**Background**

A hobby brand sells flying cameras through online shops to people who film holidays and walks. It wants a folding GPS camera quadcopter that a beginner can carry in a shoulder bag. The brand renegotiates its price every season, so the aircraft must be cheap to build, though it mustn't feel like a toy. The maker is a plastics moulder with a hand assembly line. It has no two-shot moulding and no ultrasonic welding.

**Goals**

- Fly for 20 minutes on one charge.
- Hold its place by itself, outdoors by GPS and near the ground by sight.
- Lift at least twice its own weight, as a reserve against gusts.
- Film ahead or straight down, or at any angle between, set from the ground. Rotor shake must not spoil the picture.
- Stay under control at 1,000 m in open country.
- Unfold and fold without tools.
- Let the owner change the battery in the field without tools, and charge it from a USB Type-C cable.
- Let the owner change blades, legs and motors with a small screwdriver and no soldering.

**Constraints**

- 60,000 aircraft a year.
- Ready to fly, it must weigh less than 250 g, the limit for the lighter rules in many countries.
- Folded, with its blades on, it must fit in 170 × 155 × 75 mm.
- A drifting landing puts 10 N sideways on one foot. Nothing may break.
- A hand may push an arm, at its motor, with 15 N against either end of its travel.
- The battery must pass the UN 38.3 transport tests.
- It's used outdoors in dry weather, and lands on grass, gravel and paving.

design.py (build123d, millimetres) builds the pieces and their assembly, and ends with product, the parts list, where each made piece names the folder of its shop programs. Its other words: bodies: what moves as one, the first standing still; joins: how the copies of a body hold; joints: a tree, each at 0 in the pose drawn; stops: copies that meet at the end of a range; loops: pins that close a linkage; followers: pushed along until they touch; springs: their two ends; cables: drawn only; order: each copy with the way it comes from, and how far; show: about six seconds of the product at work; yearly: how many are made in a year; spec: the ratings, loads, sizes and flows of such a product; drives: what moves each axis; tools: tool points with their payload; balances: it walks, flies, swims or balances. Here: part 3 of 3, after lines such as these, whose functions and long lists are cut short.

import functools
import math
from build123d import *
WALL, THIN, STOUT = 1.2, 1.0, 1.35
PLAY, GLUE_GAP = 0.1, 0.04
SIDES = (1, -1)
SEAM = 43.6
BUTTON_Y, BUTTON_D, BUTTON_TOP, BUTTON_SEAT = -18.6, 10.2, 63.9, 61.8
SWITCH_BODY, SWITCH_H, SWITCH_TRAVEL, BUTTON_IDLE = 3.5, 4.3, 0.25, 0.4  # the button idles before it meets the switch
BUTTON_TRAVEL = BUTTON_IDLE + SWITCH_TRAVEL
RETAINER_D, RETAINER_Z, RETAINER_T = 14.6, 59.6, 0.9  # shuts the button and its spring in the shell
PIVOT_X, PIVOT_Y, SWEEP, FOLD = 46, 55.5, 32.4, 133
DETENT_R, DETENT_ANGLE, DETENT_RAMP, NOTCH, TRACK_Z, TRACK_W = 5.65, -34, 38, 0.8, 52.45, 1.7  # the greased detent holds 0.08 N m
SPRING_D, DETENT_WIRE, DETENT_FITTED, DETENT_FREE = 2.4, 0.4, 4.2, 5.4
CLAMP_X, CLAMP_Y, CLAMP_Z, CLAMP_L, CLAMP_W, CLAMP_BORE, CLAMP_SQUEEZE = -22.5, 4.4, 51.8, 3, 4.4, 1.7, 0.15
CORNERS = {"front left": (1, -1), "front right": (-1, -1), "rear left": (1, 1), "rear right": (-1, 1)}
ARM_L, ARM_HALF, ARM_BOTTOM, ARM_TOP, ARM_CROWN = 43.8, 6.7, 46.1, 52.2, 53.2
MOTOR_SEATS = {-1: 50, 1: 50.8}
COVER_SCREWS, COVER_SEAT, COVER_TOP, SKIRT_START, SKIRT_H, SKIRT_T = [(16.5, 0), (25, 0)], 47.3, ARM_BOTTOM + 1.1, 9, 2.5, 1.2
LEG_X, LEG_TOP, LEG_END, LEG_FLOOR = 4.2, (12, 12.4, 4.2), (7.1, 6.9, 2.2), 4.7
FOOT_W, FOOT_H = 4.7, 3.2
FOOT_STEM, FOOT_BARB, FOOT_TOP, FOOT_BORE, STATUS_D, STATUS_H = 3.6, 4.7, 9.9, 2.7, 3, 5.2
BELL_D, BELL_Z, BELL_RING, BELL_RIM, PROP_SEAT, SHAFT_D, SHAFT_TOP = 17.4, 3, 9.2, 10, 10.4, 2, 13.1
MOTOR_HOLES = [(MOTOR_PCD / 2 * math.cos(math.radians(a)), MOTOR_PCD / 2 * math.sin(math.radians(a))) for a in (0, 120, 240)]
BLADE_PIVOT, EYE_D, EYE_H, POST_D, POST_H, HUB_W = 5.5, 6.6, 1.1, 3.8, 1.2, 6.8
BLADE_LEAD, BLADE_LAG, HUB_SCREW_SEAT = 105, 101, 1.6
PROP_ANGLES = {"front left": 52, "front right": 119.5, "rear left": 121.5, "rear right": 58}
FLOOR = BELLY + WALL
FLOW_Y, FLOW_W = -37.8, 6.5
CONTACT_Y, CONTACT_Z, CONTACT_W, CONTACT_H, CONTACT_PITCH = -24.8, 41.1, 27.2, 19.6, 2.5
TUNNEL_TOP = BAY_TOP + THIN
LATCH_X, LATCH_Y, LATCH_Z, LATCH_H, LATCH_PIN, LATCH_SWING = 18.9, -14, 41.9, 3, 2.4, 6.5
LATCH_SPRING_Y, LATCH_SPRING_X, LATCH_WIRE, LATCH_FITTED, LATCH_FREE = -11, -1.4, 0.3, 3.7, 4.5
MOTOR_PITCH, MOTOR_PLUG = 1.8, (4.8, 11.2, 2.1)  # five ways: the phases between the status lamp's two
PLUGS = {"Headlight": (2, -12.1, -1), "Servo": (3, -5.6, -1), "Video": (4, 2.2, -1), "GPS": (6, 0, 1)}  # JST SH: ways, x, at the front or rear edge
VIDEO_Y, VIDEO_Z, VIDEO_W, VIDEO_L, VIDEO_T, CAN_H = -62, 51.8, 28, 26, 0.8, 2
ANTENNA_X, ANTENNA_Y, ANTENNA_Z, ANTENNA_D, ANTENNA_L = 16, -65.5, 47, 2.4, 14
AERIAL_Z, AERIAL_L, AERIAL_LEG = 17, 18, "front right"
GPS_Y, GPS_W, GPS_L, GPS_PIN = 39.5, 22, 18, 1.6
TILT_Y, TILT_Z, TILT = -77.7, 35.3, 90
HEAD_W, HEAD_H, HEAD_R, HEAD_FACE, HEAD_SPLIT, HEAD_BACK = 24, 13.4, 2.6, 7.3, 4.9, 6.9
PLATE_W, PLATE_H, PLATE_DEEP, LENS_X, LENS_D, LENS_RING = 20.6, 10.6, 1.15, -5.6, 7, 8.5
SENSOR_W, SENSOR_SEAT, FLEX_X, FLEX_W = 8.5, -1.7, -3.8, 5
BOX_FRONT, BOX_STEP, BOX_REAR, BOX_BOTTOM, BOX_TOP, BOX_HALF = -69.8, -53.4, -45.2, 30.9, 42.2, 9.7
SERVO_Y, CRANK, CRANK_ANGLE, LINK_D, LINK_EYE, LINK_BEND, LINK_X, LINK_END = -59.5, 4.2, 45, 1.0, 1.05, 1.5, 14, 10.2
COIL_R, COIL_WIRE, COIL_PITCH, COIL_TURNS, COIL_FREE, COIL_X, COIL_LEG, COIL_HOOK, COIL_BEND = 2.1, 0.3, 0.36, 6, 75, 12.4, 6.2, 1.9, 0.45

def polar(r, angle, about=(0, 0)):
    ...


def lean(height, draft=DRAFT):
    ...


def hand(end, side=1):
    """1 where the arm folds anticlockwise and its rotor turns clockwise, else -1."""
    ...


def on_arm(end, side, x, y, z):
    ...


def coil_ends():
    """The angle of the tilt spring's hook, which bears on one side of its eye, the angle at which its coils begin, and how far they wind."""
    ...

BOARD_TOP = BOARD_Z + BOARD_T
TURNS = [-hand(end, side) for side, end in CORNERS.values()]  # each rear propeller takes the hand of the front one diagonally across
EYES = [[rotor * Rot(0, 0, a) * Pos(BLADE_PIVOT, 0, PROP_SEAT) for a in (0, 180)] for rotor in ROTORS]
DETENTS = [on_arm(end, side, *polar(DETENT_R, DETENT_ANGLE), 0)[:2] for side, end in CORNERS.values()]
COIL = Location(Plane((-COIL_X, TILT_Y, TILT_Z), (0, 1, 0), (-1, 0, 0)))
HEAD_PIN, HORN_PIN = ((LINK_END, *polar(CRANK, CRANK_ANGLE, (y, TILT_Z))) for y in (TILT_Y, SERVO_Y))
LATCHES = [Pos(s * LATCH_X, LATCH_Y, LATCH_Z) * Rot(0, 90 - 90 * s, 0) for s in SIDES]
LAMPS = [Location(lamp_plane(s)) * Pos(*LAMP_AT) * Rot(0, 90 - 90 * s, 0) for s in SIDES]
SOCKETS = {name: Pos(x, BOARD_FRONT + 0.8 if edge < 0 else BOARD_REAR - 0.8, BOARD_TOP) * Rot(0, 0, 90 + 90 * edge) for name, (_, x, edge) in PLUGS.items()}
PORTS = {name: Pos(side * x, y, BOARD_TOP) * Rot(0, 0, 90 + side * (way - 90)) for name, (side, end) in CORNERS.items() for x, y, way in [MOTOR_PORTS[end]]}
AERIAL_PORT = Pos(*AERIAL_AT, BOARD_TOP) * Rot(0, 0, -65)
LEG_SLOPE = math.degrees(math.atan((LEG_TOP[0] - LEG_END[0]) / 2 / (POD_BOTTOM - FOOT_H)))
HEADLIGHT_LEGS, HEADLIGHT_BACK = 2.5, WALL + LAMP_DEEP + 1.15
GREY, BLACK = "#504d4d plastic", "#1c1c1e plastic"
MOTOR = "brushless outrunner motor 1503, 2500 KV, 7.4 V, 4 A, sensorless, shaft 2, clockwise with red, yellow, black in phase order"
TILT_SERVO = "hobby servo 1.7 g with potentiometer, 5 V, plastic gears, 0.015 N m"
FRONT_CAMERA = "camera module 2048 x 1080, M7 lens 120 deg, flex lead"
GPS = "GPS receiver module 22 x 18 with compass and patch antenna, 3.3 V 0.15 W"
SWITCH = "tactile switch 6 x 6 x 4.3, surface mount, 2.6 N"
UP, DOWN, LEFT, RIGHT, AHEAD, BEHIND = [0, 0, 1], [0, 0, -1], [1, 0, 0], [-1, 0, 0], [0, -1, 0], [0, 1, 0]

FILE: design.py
BLADE_COPIES = [[f"Propeller blade {'CCW' if turn > 0 else 'CW'}-{2 * TURNS[:k].count(turn) + n}" for n in (1, 2)] for k, turn in enumerate(TURNS)]


def made(name, material, finish, **more):
    return {name: {"folder": name.lower().replace(" ", "_"), "material": material, "finish": finish, **more}}


def bought(name, what, material, finish, grams, **more):
    return {name: {"bought": what, "material": material, "finish": finish, "grams": grams, **more}}


def tapped(places, z0, z1):
    return [{"male": False, "d": 1.6, "pitch": 0.35, "from": [*p, z0], "to": [*p, z1]} for p in places]


def shank(d, pitch, length):
    return [{"male": True, "d": d, "pitch": pitch, "from": [0, 0, 0], "to": [0, 0, -length]}]


def copies(name, first, count=1):
    return [f"{name}-{first + k}" for k in range(count)]


def put(what, way=None, travel=30, **more):
    return {"put": [what] if isinstance(what, str) else what, **({"from": list(way), "travel": travel} if way else {}), **more}


def group(name, *steps):
    return {"group": name, "steps": list(steps)}


def lead(d, finish, *corners):
    """A cable along straight runs between corners (body, point), each corner rounded as widely as its runs allow, up to a radius of a little over five diameters."""
    points = [Vector(p) for _, p in corners]
    runs = [b - a for a, b in zip(points, points[1:])]
    turns = [0, *(math.tan(math.radians(a.get_angle(b)) / 2) for a, b in zip(runs, runs[1:])), 0]
    through = [[corners[0][0], tuple(points[0]), tuple(runs[0].normalized())]]
    for k in range(1, len(runs)):
        reach = min(0.95 * runs[k - 1].length * turns[k] / (turns[k - 1] + turns[k]), 0.95 * runs[k].length * turns[k] / (turns[k] + turns[k + 1]), 5 * d * turns[k] + 0.5)
        through += [[corners[k][0], tuple(points[k] + run.normalized() * way * reach), tuple(run.normalized())] for run, way in ((runs[k - 1], -1), (runs[k], 1))]
    return {"d": d, "finish": finish, "through": [*through, [corners[-1][0], tuple(points[-1]), tuple(runs[-1].normalized())]]}


def fixed(*points):
    return [("frame", p) for p in points]


def arm_leads(name):
    """Three phase wires and the status lamp's twin lead, from a pod to their plug on the main board; in one arm the radio's coaxial lead too.
    They rise beside the pivot where the fold carries them from one side of it to the other, so that they are as long open as folded, and bow in between."""
    side, end = CORNERS[name]

    def way(d, finish, in_pod, riser, low, corner, in_body):
        x, y = riser
        in_arm = [*in_pod, (COVER_SCREWS[1][0] + 2, y - 1, low + 1.4), (SKIRT_START + 2, y - 1, low + 1.4), (5, y, low), (x, y, low), (x, y, 51.2)]
        bundle = polar(0.55, corner, (CLAMP_Y, CLAMP_Z))
        in_stub = [(x, bundle[0] - CLAMP_Y + 0.6, bundle[1] + 1.2) for x in (-10, -13.5)] + [(CLAMP_X + s * 3.5, *bundle) for s in SIDES]
        arm = lead(d, finish, *((f"{name} arm", on_arm(end, side, *p)) for p in in_arm))
        frame = lead(d, finish, *fixed(*(on_arm(end, side, *p) for p in in_stub), *in_body))
        return {**arm, "through": arm["through"] + frame["through"]}

    def to_plug(way):
        mouth, before = (tuple((PORTS[name] * Pos(MOTOR_PLUG[0] / 2 + x, way * MOTOR_PITCH, 1.2)).position) for x in (0, 3.4))
        rise = [(side * x, y + 0.5 * side * way, z) for x, y, z in ((19.4, 33.6, 53), (17, 32, mouth[2]))]
        return rise * (end > 0) + [before, mouth]
    leads = []
    for k, (colour, riser, low) in enumerate((("red", (-1.45, 3.7), 48.3), ("yellow", (-1.45, 4.45), 48.3), ("black", (-2.25, 4.45), 47.55))):
        in_pod = [(ARM_L - 4.3, 0.8 * (k - 1), MOTOR_SEATS[end] + 1), (ARM_L - 12.5, 0.8 * (k - 1), 50.4)]
        leads.append(way(0.7, f"{colour} plastic", in_pod, riser, low, 135 - 90 * k, to_plug(k - 1)))
    in_pod = [(ARM_L + LEG_X, 0, FOOT_TOP + 5), (ARM_L + LEG_X, 0, 46.7), (ARM_L - 6, 0, 46.7), (ARM_L - 12, 0, 48.6)]
    leads.append(way(0.5, "white plastic", in_pod, (-2.25, 3.7), 47.55, 225, to_plug(-2)))
    if name == AERIAL_LEG:
        x = ARM_L + LEG_X + LEG_END[0] / 2 - THIN - ANTENNA_D / 2
        in_pod = [(x + lean(z - FOOT_H, LEG_SLOPE), y, z) for y, z in ((0, AERIAL_Z + AERIAL_L), (1, 46.7))] + [(ARM_L - 6, 1, 46.7), (ARM_L - 12, 1.8, 48.8)]
        mouth, before = (tuple((AERIAL_PORT * Pos(x, 0, 1.85)).position) for x in (3, 10))
        leads.append(way(0.8, "black plastic", in_pod, (-0.55, 4.1), 48.7, 90, [(-23, -34.5, 51.3), (-23, -23.3, 51.3), (-22.6, -23.3, 57.1), before, mouth]))
    return leads


def plug_end(name):
    return tuple((SOCKETS[name] * Pos(0, -2, 1.5)).position)


def headlight_lead(k):
    """It lies in a loop over the heat spreader, long enough to be plugged in with the top shell 45 mm off."""
    (x, y, z), s = plug_end("Headlight"), SIDES[k]
    legs, out = (tuple((LAMPS[k] * Pos(0, 0, -HEADLIGHT_BACK - HEADLIGHT_LEGS - d)).position) for d in (0, 1.7))
    loop = [(*out[:2], 56.4), (s * 22, -46, 56), (s * 17, -46, 56), (s * 17, -62, 56.8), (x + s * 0.4, -62, 56.8)]
    return lead(0.5, "white plastic", *fixed(legs, out, *loop, (x + s * 0.4, y, z)))


def ribbon(colours, pitch, *points):
    """Cores side by side along x."""
    return [lead(0.6, f"{colour} plastic", *fixed(*((x + (k - (len(colours) - 1) / 2) * pitch, y, z) for x, y, z in points))) for k, colour in enumerate(colours)]


def stowed(k):
    """Rotor and blades of one arm, turned so that both blades lie back along it."""
    name, (side, end) = list(CORNERS.items())[k]
    along = 90 - side * (90 - end * SWEEP) + 180 + 16 * hand(end, side)
    return {f"{name} rotor": round((along - 90 - PROP_ANGLES[name] + 180) % 360 - 180), f"{name} blade 1": 90, f"{name} blade 2": -90}


pieces = {
    **made("Lower hull", "ABS", GREY), **made("Top shell", "ABS", GREY), **made("Nose deck", "PC-ABS", GREY), **made("Battery tunnel", "ABS", BLACK),
    **made("Power button", "ABS", GREY), **made("Button retainer", "ABS", BLACK), **made("Headlight lens", "PC", "#2b2a2a plastic"),
    **{key: value for name in CORNERS for key, value in made(f"{name.capitalize()} arm", "PC-ABS", GREY).items()},
    **made("Wire cover", "PC-ABS", GREY), **made("Leg", "PC-ABS", GREY), **made("Foot", "silicone", "#9a9894 rubber"),
    **made("Detent spring", "spring steel", "steel"), **made("Latch spring", "spring steel", "steel"), **made("Button spring", "spring steel", "steel"),
    **made("Wire clamp", "silicone", "black rubber"), **made("Detent plunger", "acetal (POM)", "white plastic"),
    **made("Propeller hub", "PA6-GF30", GREY), **made("Propeller blade CW", "PA6-GF30", "#5e5a58 plastic"), **made("Propeller blade CCW", "PA6-GF30", "#5e5a58 plastic"),
    **made("Camera case", "ABS", GREY), **made("Camera front", "ABS", GREY), **made("Faceplate", "acrylic", "#424040 plastic"),
    **made("Camera bracket left", "ABS", GREY), **made("Camera bracket right", "ABS", GREY),
    **made("Tilt link", "stainless steel 304", "stainless steel"), **made("Tilt spring", "spring steel", "steel"), **made("Damper", "silicone", "black rubber"),
    **made("Battery tray", "PC-ABS V0", GREY), **made("Battery lid", "PC-ABS V0", GREY), **made("Battery latch", "acetal (POM)", "#424040 plastic"),
    **made("Main board", "FR4", "black plastic"), **made("Contact board", "FR4", "green plastic"), **made("Heat spreader", "aluminium 5052-H32", "black anodised"),
    **made("Cell pad", "foam", "black foam"), **made("GPS pad", "foam", "black foam"), **made("Cell insulator", "foam", "black foam"),
    **made("Barometer ring", "foam", "black foam"), **made("Barometer foam", "foam", "black foam"),
    **bought("Motor base", MOTOR, "aluminium 6061", "black anodised", 0.6, threads=tapped(MOTOR_HOLES, 0, 2)),
    **bought("Motor stator", MOTOR, "copper on silicon steel", "copper", 3.6),
    **bought("Motor bearing", MOTOR, "bearing steel 100Cr6", "steel", 0.2),
    **bought("Motor magnet ring", MOTOR, "steel and NdFeB", "nickel", 1.9),
    **bought("Motor bell", MOTOR, "aluminium 6061", "#3a3a3a paint", 0.8, threads=tapped([(s * BLADE_PIVOT, 0) for s in SIDES], PROP_SEAT, PROP_SEAT - 2.5)),
    **bought("Motor shaft", MOTOR, "stainless steel 420", "stainless steel", 0.35),
    **bought("Headlight LED", "LED 4 mm white, 3 V 20 mA", "epoxy", "white plastic", 0.15),
    **bought("Status LED", "LED 3", "epoxy", "clear", 0.1),
    **bought("Front camera", FRONT_CAMERA, "plastic and FR4", BLACK, 0.9), **bought("Front camera lens", FRONT_CAMERA, "glass", "#4a3fb0 plastic", 0.06),
    **bought("Bottom camera", "optical flow camera module 1280 x 720, flex lead", "plastic and FR4", BLACK, 0.4),
    **bought("Tilt servo", TILT_SERVO, "plastic", BLACK, 1.6), **bought("Tilt servo horn", TILT_SERVO, "acetal", "white plastic", 0.1),
    **bought("Cell", "lithium polymer pouch cell 903066, 3.7 V, 2.2 Ah, 10 C", "lithium polymer", "aluminium", 33),
    **bought("Battery plug", "battery blade receptacle, 4 ways, 2.5 mm pitch, 10 A a way", "nylon and brass", BLACK, 0.7),
    **bought("Battery socket", "battery blade header, right angle, with mounting ears, 4 ways, 2.5 mm pitch, 10 A a way", "nylon and brass", BLACK, 1.5),
    **bought("Charging socket", "USB Type-C receptacle, upright, 6 pins, 5 V 3 A", "stainless steel and nylon", "stainless steel", 0.5),
    **bought("Motor socket", "wire-to-board socket, 5 ways, 1.8 mm pitch, top entry, keyed, 5 A", "nylon and brass", "white plastic", 0.1),
    **bought("Motor plug", "wire-to-board crimp plug, 5 ways, 1.8 mm pitch, keyed, 5 A", "nylon and brass", BLACK, 0.1),
    **bought("Antenna socket", "U.FL coaxial socket", "brass", "brass", 0.02), **bought("Antenna plug", "U.FL coaxial plug", "brass", "brass", 0.03),
    **bought("Power switch", SWITCH, "pa6", BLACK, 0.25), **bought("Power switch plunger", SWITCH, "pom", "grey plastic", 0.025),
    **{key: value for name, (ways, _, _) in PLUGS.items() for part in ("socket", "plug")
       for key, value in bought(f"{name} {part}", f"JST SH {ways}-way {part}, 1 mm pitch, 1 A", "nylon and brass", "white plastic", 0.02 * ways).items()},
    **bought("Barometer", "pressure sensor BMP280, 3.3 V", "steel and FR4", "steel", 0.01),
    **bought("Video board", "5 GHz Wi-Fi video module for two cameras, 5 V 2 W", "FR4", "#1d4f8c plastic", 4),
    **bought("Wi-Fi antenna", "5 GHz sleeve antenna on coaxial lead", "brass", "brass", 0.3), **bought("Radio antenna", "2.4 GHz helical antenna on coaxial lead", "brass", "brass", 0.25),
    **bought("Shield foil", "self-adhesive copper foil 26 x 18", "copper", "copper", 0.2),
    **bought("GPS board", GPS, "FR4", "green plastic", 1.5), **bought("GPS patch antenna", GPS, "ceramic", "#c9a27e plastic", 3.8),
    "Shell screw": {"bought": "TAPPING 1.7x8"}, "Frame screw": {"bought": "TAPPING 1.7x5"}, "Small screw": {"bought": "TAPPING 1.4x4"},
    "Bracket screw": {"bought": "TAPPING 1.4x14"},
    "Motor screw, nylon patch": {"bought": "ISO7045 M1.6x3"},
    **bought("Propeller screw, thread lock", "precision pan head screw M1.6 x 3.5 (JCIS No. 0, head 2.4 x 0.5), with locking patch", "steel", "#454343 paint", 0.07, threads=shank(1.6, 0.35, 3.5)),
}
bodies = {
    "frame": ["Lower hull-1"],
    "camera": ["Camera case-1", "Camera front-1", "Faceplate-1", "Front camera-1", "Front camera lens-1", *copies("Small screw", 17, 2)],
    "servo horn": ["Tilt servo horn-1"], "tilt link": ["Tilt link-1"], "button": ["Power button-1"], "plunger": ["Power switch plunger-1"],
    "battery": ["Battery tray-1", "Battery lid-1", *copies("Cell", 1, 2), "Cell pad-1", "Contact board-1", "Cell insulator-1", "Battery plug-1", "Charging socket-1", *copies("Small screw", 21, 3)],
    "left latch": ["Battery latch-1"], "right latch": ["Battery latch-2"],
}
sockets = [*(f"{name} socket-1" for name in (*PLUGS, "Antenna")), *copies("Motor socket", 1, 4)]
joins = [
    *([f"Headlight lens-{n}", "Top shell-1", "glue"] for n in (1, 2)), *([f"Headlight LED-{n}", f"Headlight lens-{n}", "glue"] for n in (1, 2)),
    ["Faceplate-1", "Camera front-1", "glue"], ["Front camera-1", "Camera case-1", "glue"], ["Front camera lens-1", "Front camera-1", "glue"],
    ["Bottom camera-1", "Lower hull-1", "glue"], ["Tilt servo-1", "Camera bracket right-1", "glue"], ["Button retainer-1", "Top shell-1", "glue"],
    *([f"Damper-{n}", other, "snap"] for n, half in enumerate(("left", "right", "right"), 1) for other in (f"Camera bracket {half}-1", "Nose deck-1")),
    *([f"Cell-{n}", other, how] for n in (1, 2) for other, how in (("Cell pad-1", "glue"), ("Contact board-1", "solder"))),
    ["Cell-1", "Battery tray-1", "glue"], ["Cell insulator-1", "Contact board-1", "glue"], *([part, "Contact board-1", "solder"] for part in ("Battery plug-1", "Charging socket-1")),
    *([part, "Main board-1", "solder"] for part in ("Power switch-1", "Barometer-1", "Battery socket-1", *sockets)),
    *([part.replace("socket", "plug"), part, "press"] for part in sockets),  # the plugs hold by their own friction locks, and pull out
    ["Barometer ring-1", "Main board-1", "glue"], ["Barometer foam-1", "Barometer ring-1", "glue"], ["Heat spreader-1", "Video board-1", "glue"],
    ["Wi-Fi antenna-1", "Nose deck-1", "glue"], ["Radio antenna-1", f"Leg-{list(CORNERS).index(AERIAL_LEG) + 1}", "glue"],
    ["Shield foil-1", "Battery tunnel-1", "glue"], ["GPS pad-1", "Shield foil-1", "glue"], ["GPS board-1", "GPS pad-1", "glue"],
]
joints = [
    {"name": "camera tilt", "type": "hinge", "on": "frame", "moves": "servo horn", "at": [0, SERVO_Y, TILT_Z], "axis": LEFT, "range": [0, TILT]},
    {"name": "camera head", "type": "hinge", "on": "frame", "moves": "camera", "at": [0, TILT_Y, TILT_Z], "axis": LEFT, "range": [0, TILT]},
    {"name": "link pin", "type": "hinge", "on": "servo horn", "moves": "tilt link", "at": HORN_PIN, "axis": LEFT, "range": [-TILT, 0]},
    {"name": "power button", "type": "slide", "on": "frame", "moves": "button", "at": [0, BUTTON_Y, BUTTON_TOP], "axis": DOWN, "range": [0, BUTTON_TRAVEL]},
    {"name": "switch plunger", "type": "slide", "on": "frame", "moves": "plunger", "at": [0, BUTTON_Y, BOARD_TOP + SWITCH_H], "axis": DOWN, "range": [0, SWITCH_TRAVEL]},
    *({"name": f"{name} latch", "type": "hinge", "on": "frame", "moves": f"{name} latch", "at": [s * LATCH_X, LATCH_Y, LATCH_Z], "axis": [0, 0, s], "range": [0, LATCH_SWING]}
      for name, s in zip(("left", "right"), SIDES)),
    {"name": "battery", "type": "slide", "on": "frame", "moves": "battery", "at": [0, 0, CONTACT_Z], "axis": BEHIND, "range": [0, 88], "comes_out": True,
     "after": {"left latch": LATCH_SWING, "right latch": LATCH_SWING}, "holds_by": ["Battery latch-1", "Battery tray-1"]},
]
stops = [{"joint": "power button", "at": 0, "between": ["Power button-1", "Top shell-1"]},
         {"joint": "switch plunger", "at": SWITCH_TRAVEL, "between": ["Power switch plunger-1", "Power switch-1"]},
         *({"joint": f"{name} latch", "at": at, "between": [f"Battery latch-{n}", "Lower hull-1"]} for n, name in enumerate(("left", "right"), 1) for at in (0, LATCH_SWING)),
         {"joint": "battery", "at": 0, "between": ["Battery tray-1", "Lower hull-1"]}]
springs = [{"copy": f"Latch spring-{k + 1}", "from": [f"{name} latch", tuple((LATCHES[k] * Pos(LATCH_SPRING_X, LATCH_SPRING_Y)).position)],
            "to": ["frame", tuple((LATCHES[k] * Pos(LATCH_SPRING_X + LATCH_FITTED, LATCH_SPRING_Y)).position)]} for k, name in enumerate(("left", "right"))]
springs += [{"copy": "Button spring-1", "from": ["frame", [0, BUTTON_Y, RETAINER_Z]], "to": ["button", [0, BUTTON_Y, BUTTON_TOP - WALL]]},
            {"copy": "Tilt spring-1", "from": ["frame", tuple((COIL * Pos(COIL_LEG, -COIL_R, COIL_PITCH * coil_ends()[2] / 360)).position)],
             "to": ["camera", tuple((COIL * Pos(*polar(CRANK, coil_ends()[0]), -COIL_HOOK)).position)]}]
followers = [{"joint": "switch plunger", "between": ["Power switch plunger-1", "Power button-1"], "toward": -1}]
drives = [{"joint": "camera tilt", "by": ["Tilt servo-1", "Tilt servo horn-1"], "rated": 0.005, "peak": 0.015, "speed": 30}]
arm_steps, propeller_steps = [], []

for k, (name, (side, end)) in enumerate(CORNERS.items()):
    n, arm, fold = k + 1, f"{name.capitalize()} arm-1", f"{name} fold"
    still, turning = [f"Motor base-{n}", f"Motor stator-{n}", *copies("Motor bearing", 2 * k + 1, 2)], [f"Motor magnet ring-{n}", f"Motor bell-{n}", f"Motor shaft-{n}"]
    motor_screws, prop_screws = copies("Motor screw, nylon patch", 3 * k + 1, 3), copies("Propeller screw, thread lock", 2 * k + 1, 2)
    leg_screws, cover_screws, aerial = copies("Small screw", 2 * k + 1, 2), copies("Small screw", 2 * k + 9, 2), ["Radio antenna-1"] * (name == AERIAL_LEG)
    bodies[f"{name} arm"] = [arm, *(f"{part}-{n}" for part in ("Wire cover", "Leg", "Foot", "Status LED", "Detent spring")), *still, *motor_screws, *leg_screws, *cover_screws, *aerial]
    bodies[f"{name} rotor"] = [*turning, f"Propeller hub-{n}", *prop_screws]
    bodies[f"{name} plunger"] = [f"Detent plunger-{n}"]
    joins += [[f"Foot-{n}", f"Leg-{n}", "snap"], [f"Status LED-{n}", f"Foot-{n}", "press"], [f"Wire clamp-{n}", "Lower hull-1", "press"]]
    joints += [
        {"name": fold, "type": "hinge", "on": "frame", "moves": f"{name} arm", "at": on_arm(end, side, 0, 0, ARM_BOTTOM + 3), "axis": [0, 0, hand(end, side)], "range": [0, FOLD],
         "after": stowed(k), "holds_by": [f"Detent plunger-{n}", "Top shell-1"]},
        {"name": f"{name} detent", "type": "slide", "on": f"{name} arm", "moves": f"{name} plunger", "at": [*DETENTS[k], ARM_TOP], "axis": UP, "range": [-NOTCH - PLAY, 0]},
        {"name": f"{name} rotor", "type": "hinge", "on": f"{name} arm", "moves": f"{name} rotor", "at": on_arm(end, side, ARM_L, 0, MOTOR_SEATS[end] + 5), "axis": UP}]
    for m, (blade, eye) in enumerate(zip(BLADE_COPIES[k], EYES[k]), 1):
        bodies[f"{name} blade {m}"] = [blade]
        swing = {"Propeller hub": BLADE_LEAD * TURNS[k], "Motor bell": -BLADE_LAG * TURNS[k]}
        joints.append({"name": f"{name} blade {m}", "type": "hinge", "on": f"{name} rotor", "moves": f"{name} blade {m}", "at": tuple(eye.position), "axis": UP,
                       "range": sorted(swing.values()), "holds_by": "load"})
        stops += [{"joint": f"{name} blade {m}", "at": angle, "between": [blade, f"{part}-{n}"]} for part, angle in swing.items()]
    stops += [{"joint": fold, "at": 0, "between": [arm, "Top shell-1"]}, {"joint": fold, "at": FOLD, "between": [arm, "Lower hull-1"]}]
    followers.append({"joint": f"{name} detent", "between": [f"Detent plunger-{n}", "Top shell-1"], "toward": 1})
    springs.append({"copy": f"Detent spring-{n}", "from": [f"{name} arm", [*DETENTS[k], COVER_TOP]], "to": [f"{name} plunger", [*DETENTS[k], COVER_TOP + DETENT_FITTED]]})
    drives.append({"joint": f"{name} rotor", "by": [f"Motor stator-{n}", f"Motor magnet ring-{n}"], "rated": 0.009, "peak": 0.015, "speed": 13000 * 6})
    arm_steps += [group(f"{name} leg", put(f"Leg-{n}"), put(f"Foot-{n}", DOWN), put(f"Status LED-{n}", UP, 45), *(put(part, UP, 35) for part in aerial)),
                  group(name, put(arm), put(still + turning, UP), put(motor_screws, DOWN), put(f"Detent plunger-{n}", DOWN), put(f"Detent spring-{n}", DOWN),
                        put(f"Wire cover-{n}", DOWN), put(cover_screws, DOWN), put(f"@{name} leg", DOWN), put(leg_screws, DOWN, 50)),
                  put(f"@{name}", UP, 60), put(f"Wire clamp-{n}", UP), put(f"Motor plug-{n}", UP)]
    propeller_steps += [put(BLADE_COPIES[k], UP), put(f"Propeller hub-{n}", UP), put(prop_screws, UP)]
inward = [tuple((lamp * Pos(0, 0, -1)).position - lamp.position) for lamp in LAMPS]
servo_plug, video_plug, gps_plug = (plug_end(name) for name in ("Servo", "Video", "GPS"))

product = {
    "name": "Folding GPS camera quadcopter",
    "yearly": 60000,
    "pieces": pieces, "bodies": bodies, "joins": joins, "joints": joints, "stops": stops, "followers": followers, "springs": springs, "drives": drives,
    "loops": [{"between": ["tilt link", "camera"], "at": HEAD_PIN, "axis": LEFT}],
    "tools": [{"on": "Front camera lens-1", "at": [LENS_X, TILT_Y - HEAD_FACE, TILT_Z], "payload_kg": 0}],
    "balances": True,
    # Rails: 7.4 V (4 A in hover, 13 A at full throttle, 17 A for moments) from two cells in series, through the contact board's 25 A fuse and
    #   short-circuit switch and two blades a pole to the header on the main board. Out of the aircraft the pack charges and balances itself from 5 V on its USB socket, at 0.75 A.
    #   5 V, 1 A, from its step-down converter, which the roof button latches on and off; 3.3 V, 0.2 A, from a regulator on the 5 V.
    # Each motor (4 A peak): its own sensorless three-phase driver on 7.4 V, three AWG 28 wires through the arm to a keyed plug. A rotor lifts 0.55 N at 8,500 rpm and 1.25 N at 13,000.
    #   All four are wired alike, red, yellow, black on phases A, B, C; each driver's direction pin is strapped for its rotor, and it reports speed and faults.
    #   The drivers sleep when their speed inputs fall. The processor reads the pack's voltage and lands at 6.6 V, well before the protection opens.
    # Status lamps: 7.4 V through resistors, switched in pairs, a twin lead through each arm to the outer ways of the motor's plug. Headlights: 5 V, the 2-way plug.
    # Tilt servo with its potentiometer: 5 V and a timer output, the 3-way plug. Video board: 5 V and a serial port, the 4-way plug; both cameras and the Wi-Fi antenna hang on it.
    # GPS and compass: 3.3 V, serial port and I2C, the 6-way plug. Inertial sensor, barometer and 2.4 GHz radio with its amplifier are on the main board; its antenna stands in the front right leg.
    "cables": [
        *(cable for name in CORNERS for cable in arm_leads(name)),
        headlight_lead(0), headlight_lead(1),
        *ribbon(("orange", "red", "brown"), 0.7, (-5.8, SERVO_Y + 10.4, 38.1), (-5.8, -41.6, 38.1), (-5.8, -41.6, 45), (servo_plug[0], -47.8, 50), (servo_plug[0], -47.8, servo_plug[2]), servo_plug),
        *ribbon(("red", "white", "yellow", "black"), 1, *((video_plug[0], y, z) for y, z in ((VIDEO_Y + 9.6, VIDEO_Z + 2.3), (-50.8, VIDEO_Z + 2.3), (-48.5, 57.4), (-45.8, video_plug[2]))), video_plug),
        *ribbon(("black", "green", "blue", "yellow", "white", "red"), 1, gps_plug, (0, GPS_Y - GPS_L / 2, TUNNEL_TOP + 3.3)),
        lead(0.2, "orange plastic", ("camera", (FLEX_X, TILT_Y - SENSOR_SEAT, TILT_Z + 1.6)), ("camera", (FLEX_X, BOX_FRONT - 0.5, TILT_Z + 1.6)),
             *fixed(*((FLEX_X, y, z) for y, z in ((BOX_FRONT - 0.5, SEAM + 1), (BOX_FRONT - 6, SEAM + 1), (BOX_FRONT - 6, 47.6), (BOX_FRONT + 0.4, 47.6),  # a loop for the tilt
                                                  (BOX_FRONT + 0.4, VIDEO_Z - 0.6), (VIDEO_Y - 3.4, VIDEO_Z - 0.6))))),
        lead(0.2, "orange plastic", *fixed((0, FLOW_Y - 2.2, FLOOR + 3.8), (0, FLOW_Y - 2.2, VIDEO_Z - 0.6), (0, VIDEO_Y + 12.4, VIDEO_Z - 0.6))),
        lead(0.8, "black plastic", *fixed((ANTENNA_X, ANTENNA_Y + ANTENNA_L, ANTENNA_Z), (ANTENNA_X, -45.8, ANTENNA_Z), (7.8, -45.8, VIDEO_Z + 2), (7.8, VIDEO_Y + 12.3, VIDEO_Z + 2))),
    ],
    "order": [
        put("Lower hull-1"), put("Bottom camera-1", UP), put(copies("Battery latch", 1, 2), UP), put(copies("Latch spring", 1, 2), UP),
        put("Battery tunnel-1", UP), put(copies("Frame screw", 3, 4), UP),
        group("head", put("Camera case-1"), put(["Front camera-1", "Front camera lens-1"], AHEAD), put("Camera front-1", AHEAD), put(copies("Small screw", 17, 2), AHEAD), put("Faceplate-1", AHEAD)),
        group("camera", put("Camera bracket right-1"), put("Tilt spring-1", LEFT, 40), put("@head", LEFT, 40), put(["Tilt servo-1", "Tilt servo horn-1"], LEFT), put("Tilt link-1", LEFT), put("Damper-3", LEFT),
              put("Camera bracket left-1", LEFT), put(["Small screw-24", "Bracket screw-1"], RIGHT), put(copies("Damper", 1, 2), UP), put("Nose deck-1", UP)),
        put("@camera", UP), put(copies("Frame screw", 1, 2), UP),
        put("Wi-Fi antenna-1", UP), put("Video board-1", UP), put(copies("Small screw", 19, 2), UP), put("Heat spreader-1", UP),
        group("main board", put("Main board-1"), put(["Power switch-1", "Power switch plunger-1"], UP), put(["Barometer-1", *sockets], UP), put("Battery socket-1", DOWN),
              put("Barometer ring-1", UP), put("Barometer foam-1", UP)),
        put("@main board", UP), put(copies("Frame screw", 7, 4), UP),
        put("Shield foil-1", UP), put("GPS pad-1", UP), put(["GPS board-1", "GPS patch antenna-1"], UP),
        put(["Servo plug-1", "Video plug-1"], AHEAD, 4), put("GPS plug-1", BEHIND, 4),
        *arm_steps, put("Antenna plug-1", UP),
        group("top shell", put("Top shell-1"), *(put(f"Headlight lens-{k + 1}", [-v for v in way], 10) for k, way in enumerate(inward)),
              *(put(f"Headlight LED-{k + 1}", way, 8) for k, way in enumerate(inward)), put("Power button-1", DOWN), put("Button spring-1", DOWN), put("Button retainer-1", DOWN)),
        put("Headlight plug-1", AHEAD, 4), put("@top shell", UP), put(copies("Shell screw", 1, 8), DOWN),
        *propeller_steps,
        group("contacts", put("Contact board-1"), put("Battery plug-1", AHEAD), put("Charging socket-1", AHEAD), put("Cell insulator-1", BEHIND)),
        group("cells", put("Cell-1"), put("Cell pad-1", UP), put("Cell-2", UP), put("@contacts", AHEAD)),
        group("battery", put("Battery tray-1"), put("@cells", UP), put("Battery lid-1", UP), put(copies("Small screw", 21, 3), UP)),
        put("@battery", BEHIND, 95),  # on its way the pack rocks both latches aside by their ramps
    ],
    "show": [
        {"move": {"power button": BUTTON_TRAVEL}, "seconds": 0.2},
        {"move": {"power button": 0}, "light": True, "seconds": 0.2},
        {"move": {"camera tilt": TILT, **{f"{name} rotor": 1080 * turn for name, turn in zip(CORNERS, TURNS)}}, "seconds": 2, "steady": True},
        {"move": {"camera tilt": 0, **{f"{name} rotor": 2160 * turn + stowed(k)[f"{name} rotor"] for k, (name, turn) in enumerate(zip(CORNERS, TURNS))}}, "seconds": 2, "steady": True},
        {"move": {joint: angle for k in range(4) for joint, angle in stowed(k).items() if "blade" in joint}, "seconds": 0.7},
        {"move": {f"{name} fold": FOLD for name in CORNERS}, "seconds": 1.4},
    ],
    "spec": {"grams": 214, "volts": 7.4, "watts": 40, "run_hours": 0.33,
             "loads": [{"on": "Motor base-1", "newtons": 1.5, "way": UP, "at": on_arm(-1, 1, ARM_L, 0, MOTOR_SEATS[-1])},
                       {"on": "Leg-1", "newtons": 10, "way": RIGHT, "at": on_arm(-1, 1, ARM_L + LEG_X, 0, LEG_FLOOR)},  # a landing with drift
                       {"joint": "front left fold", "newtons": 15}]},  # a hand against the stops
}
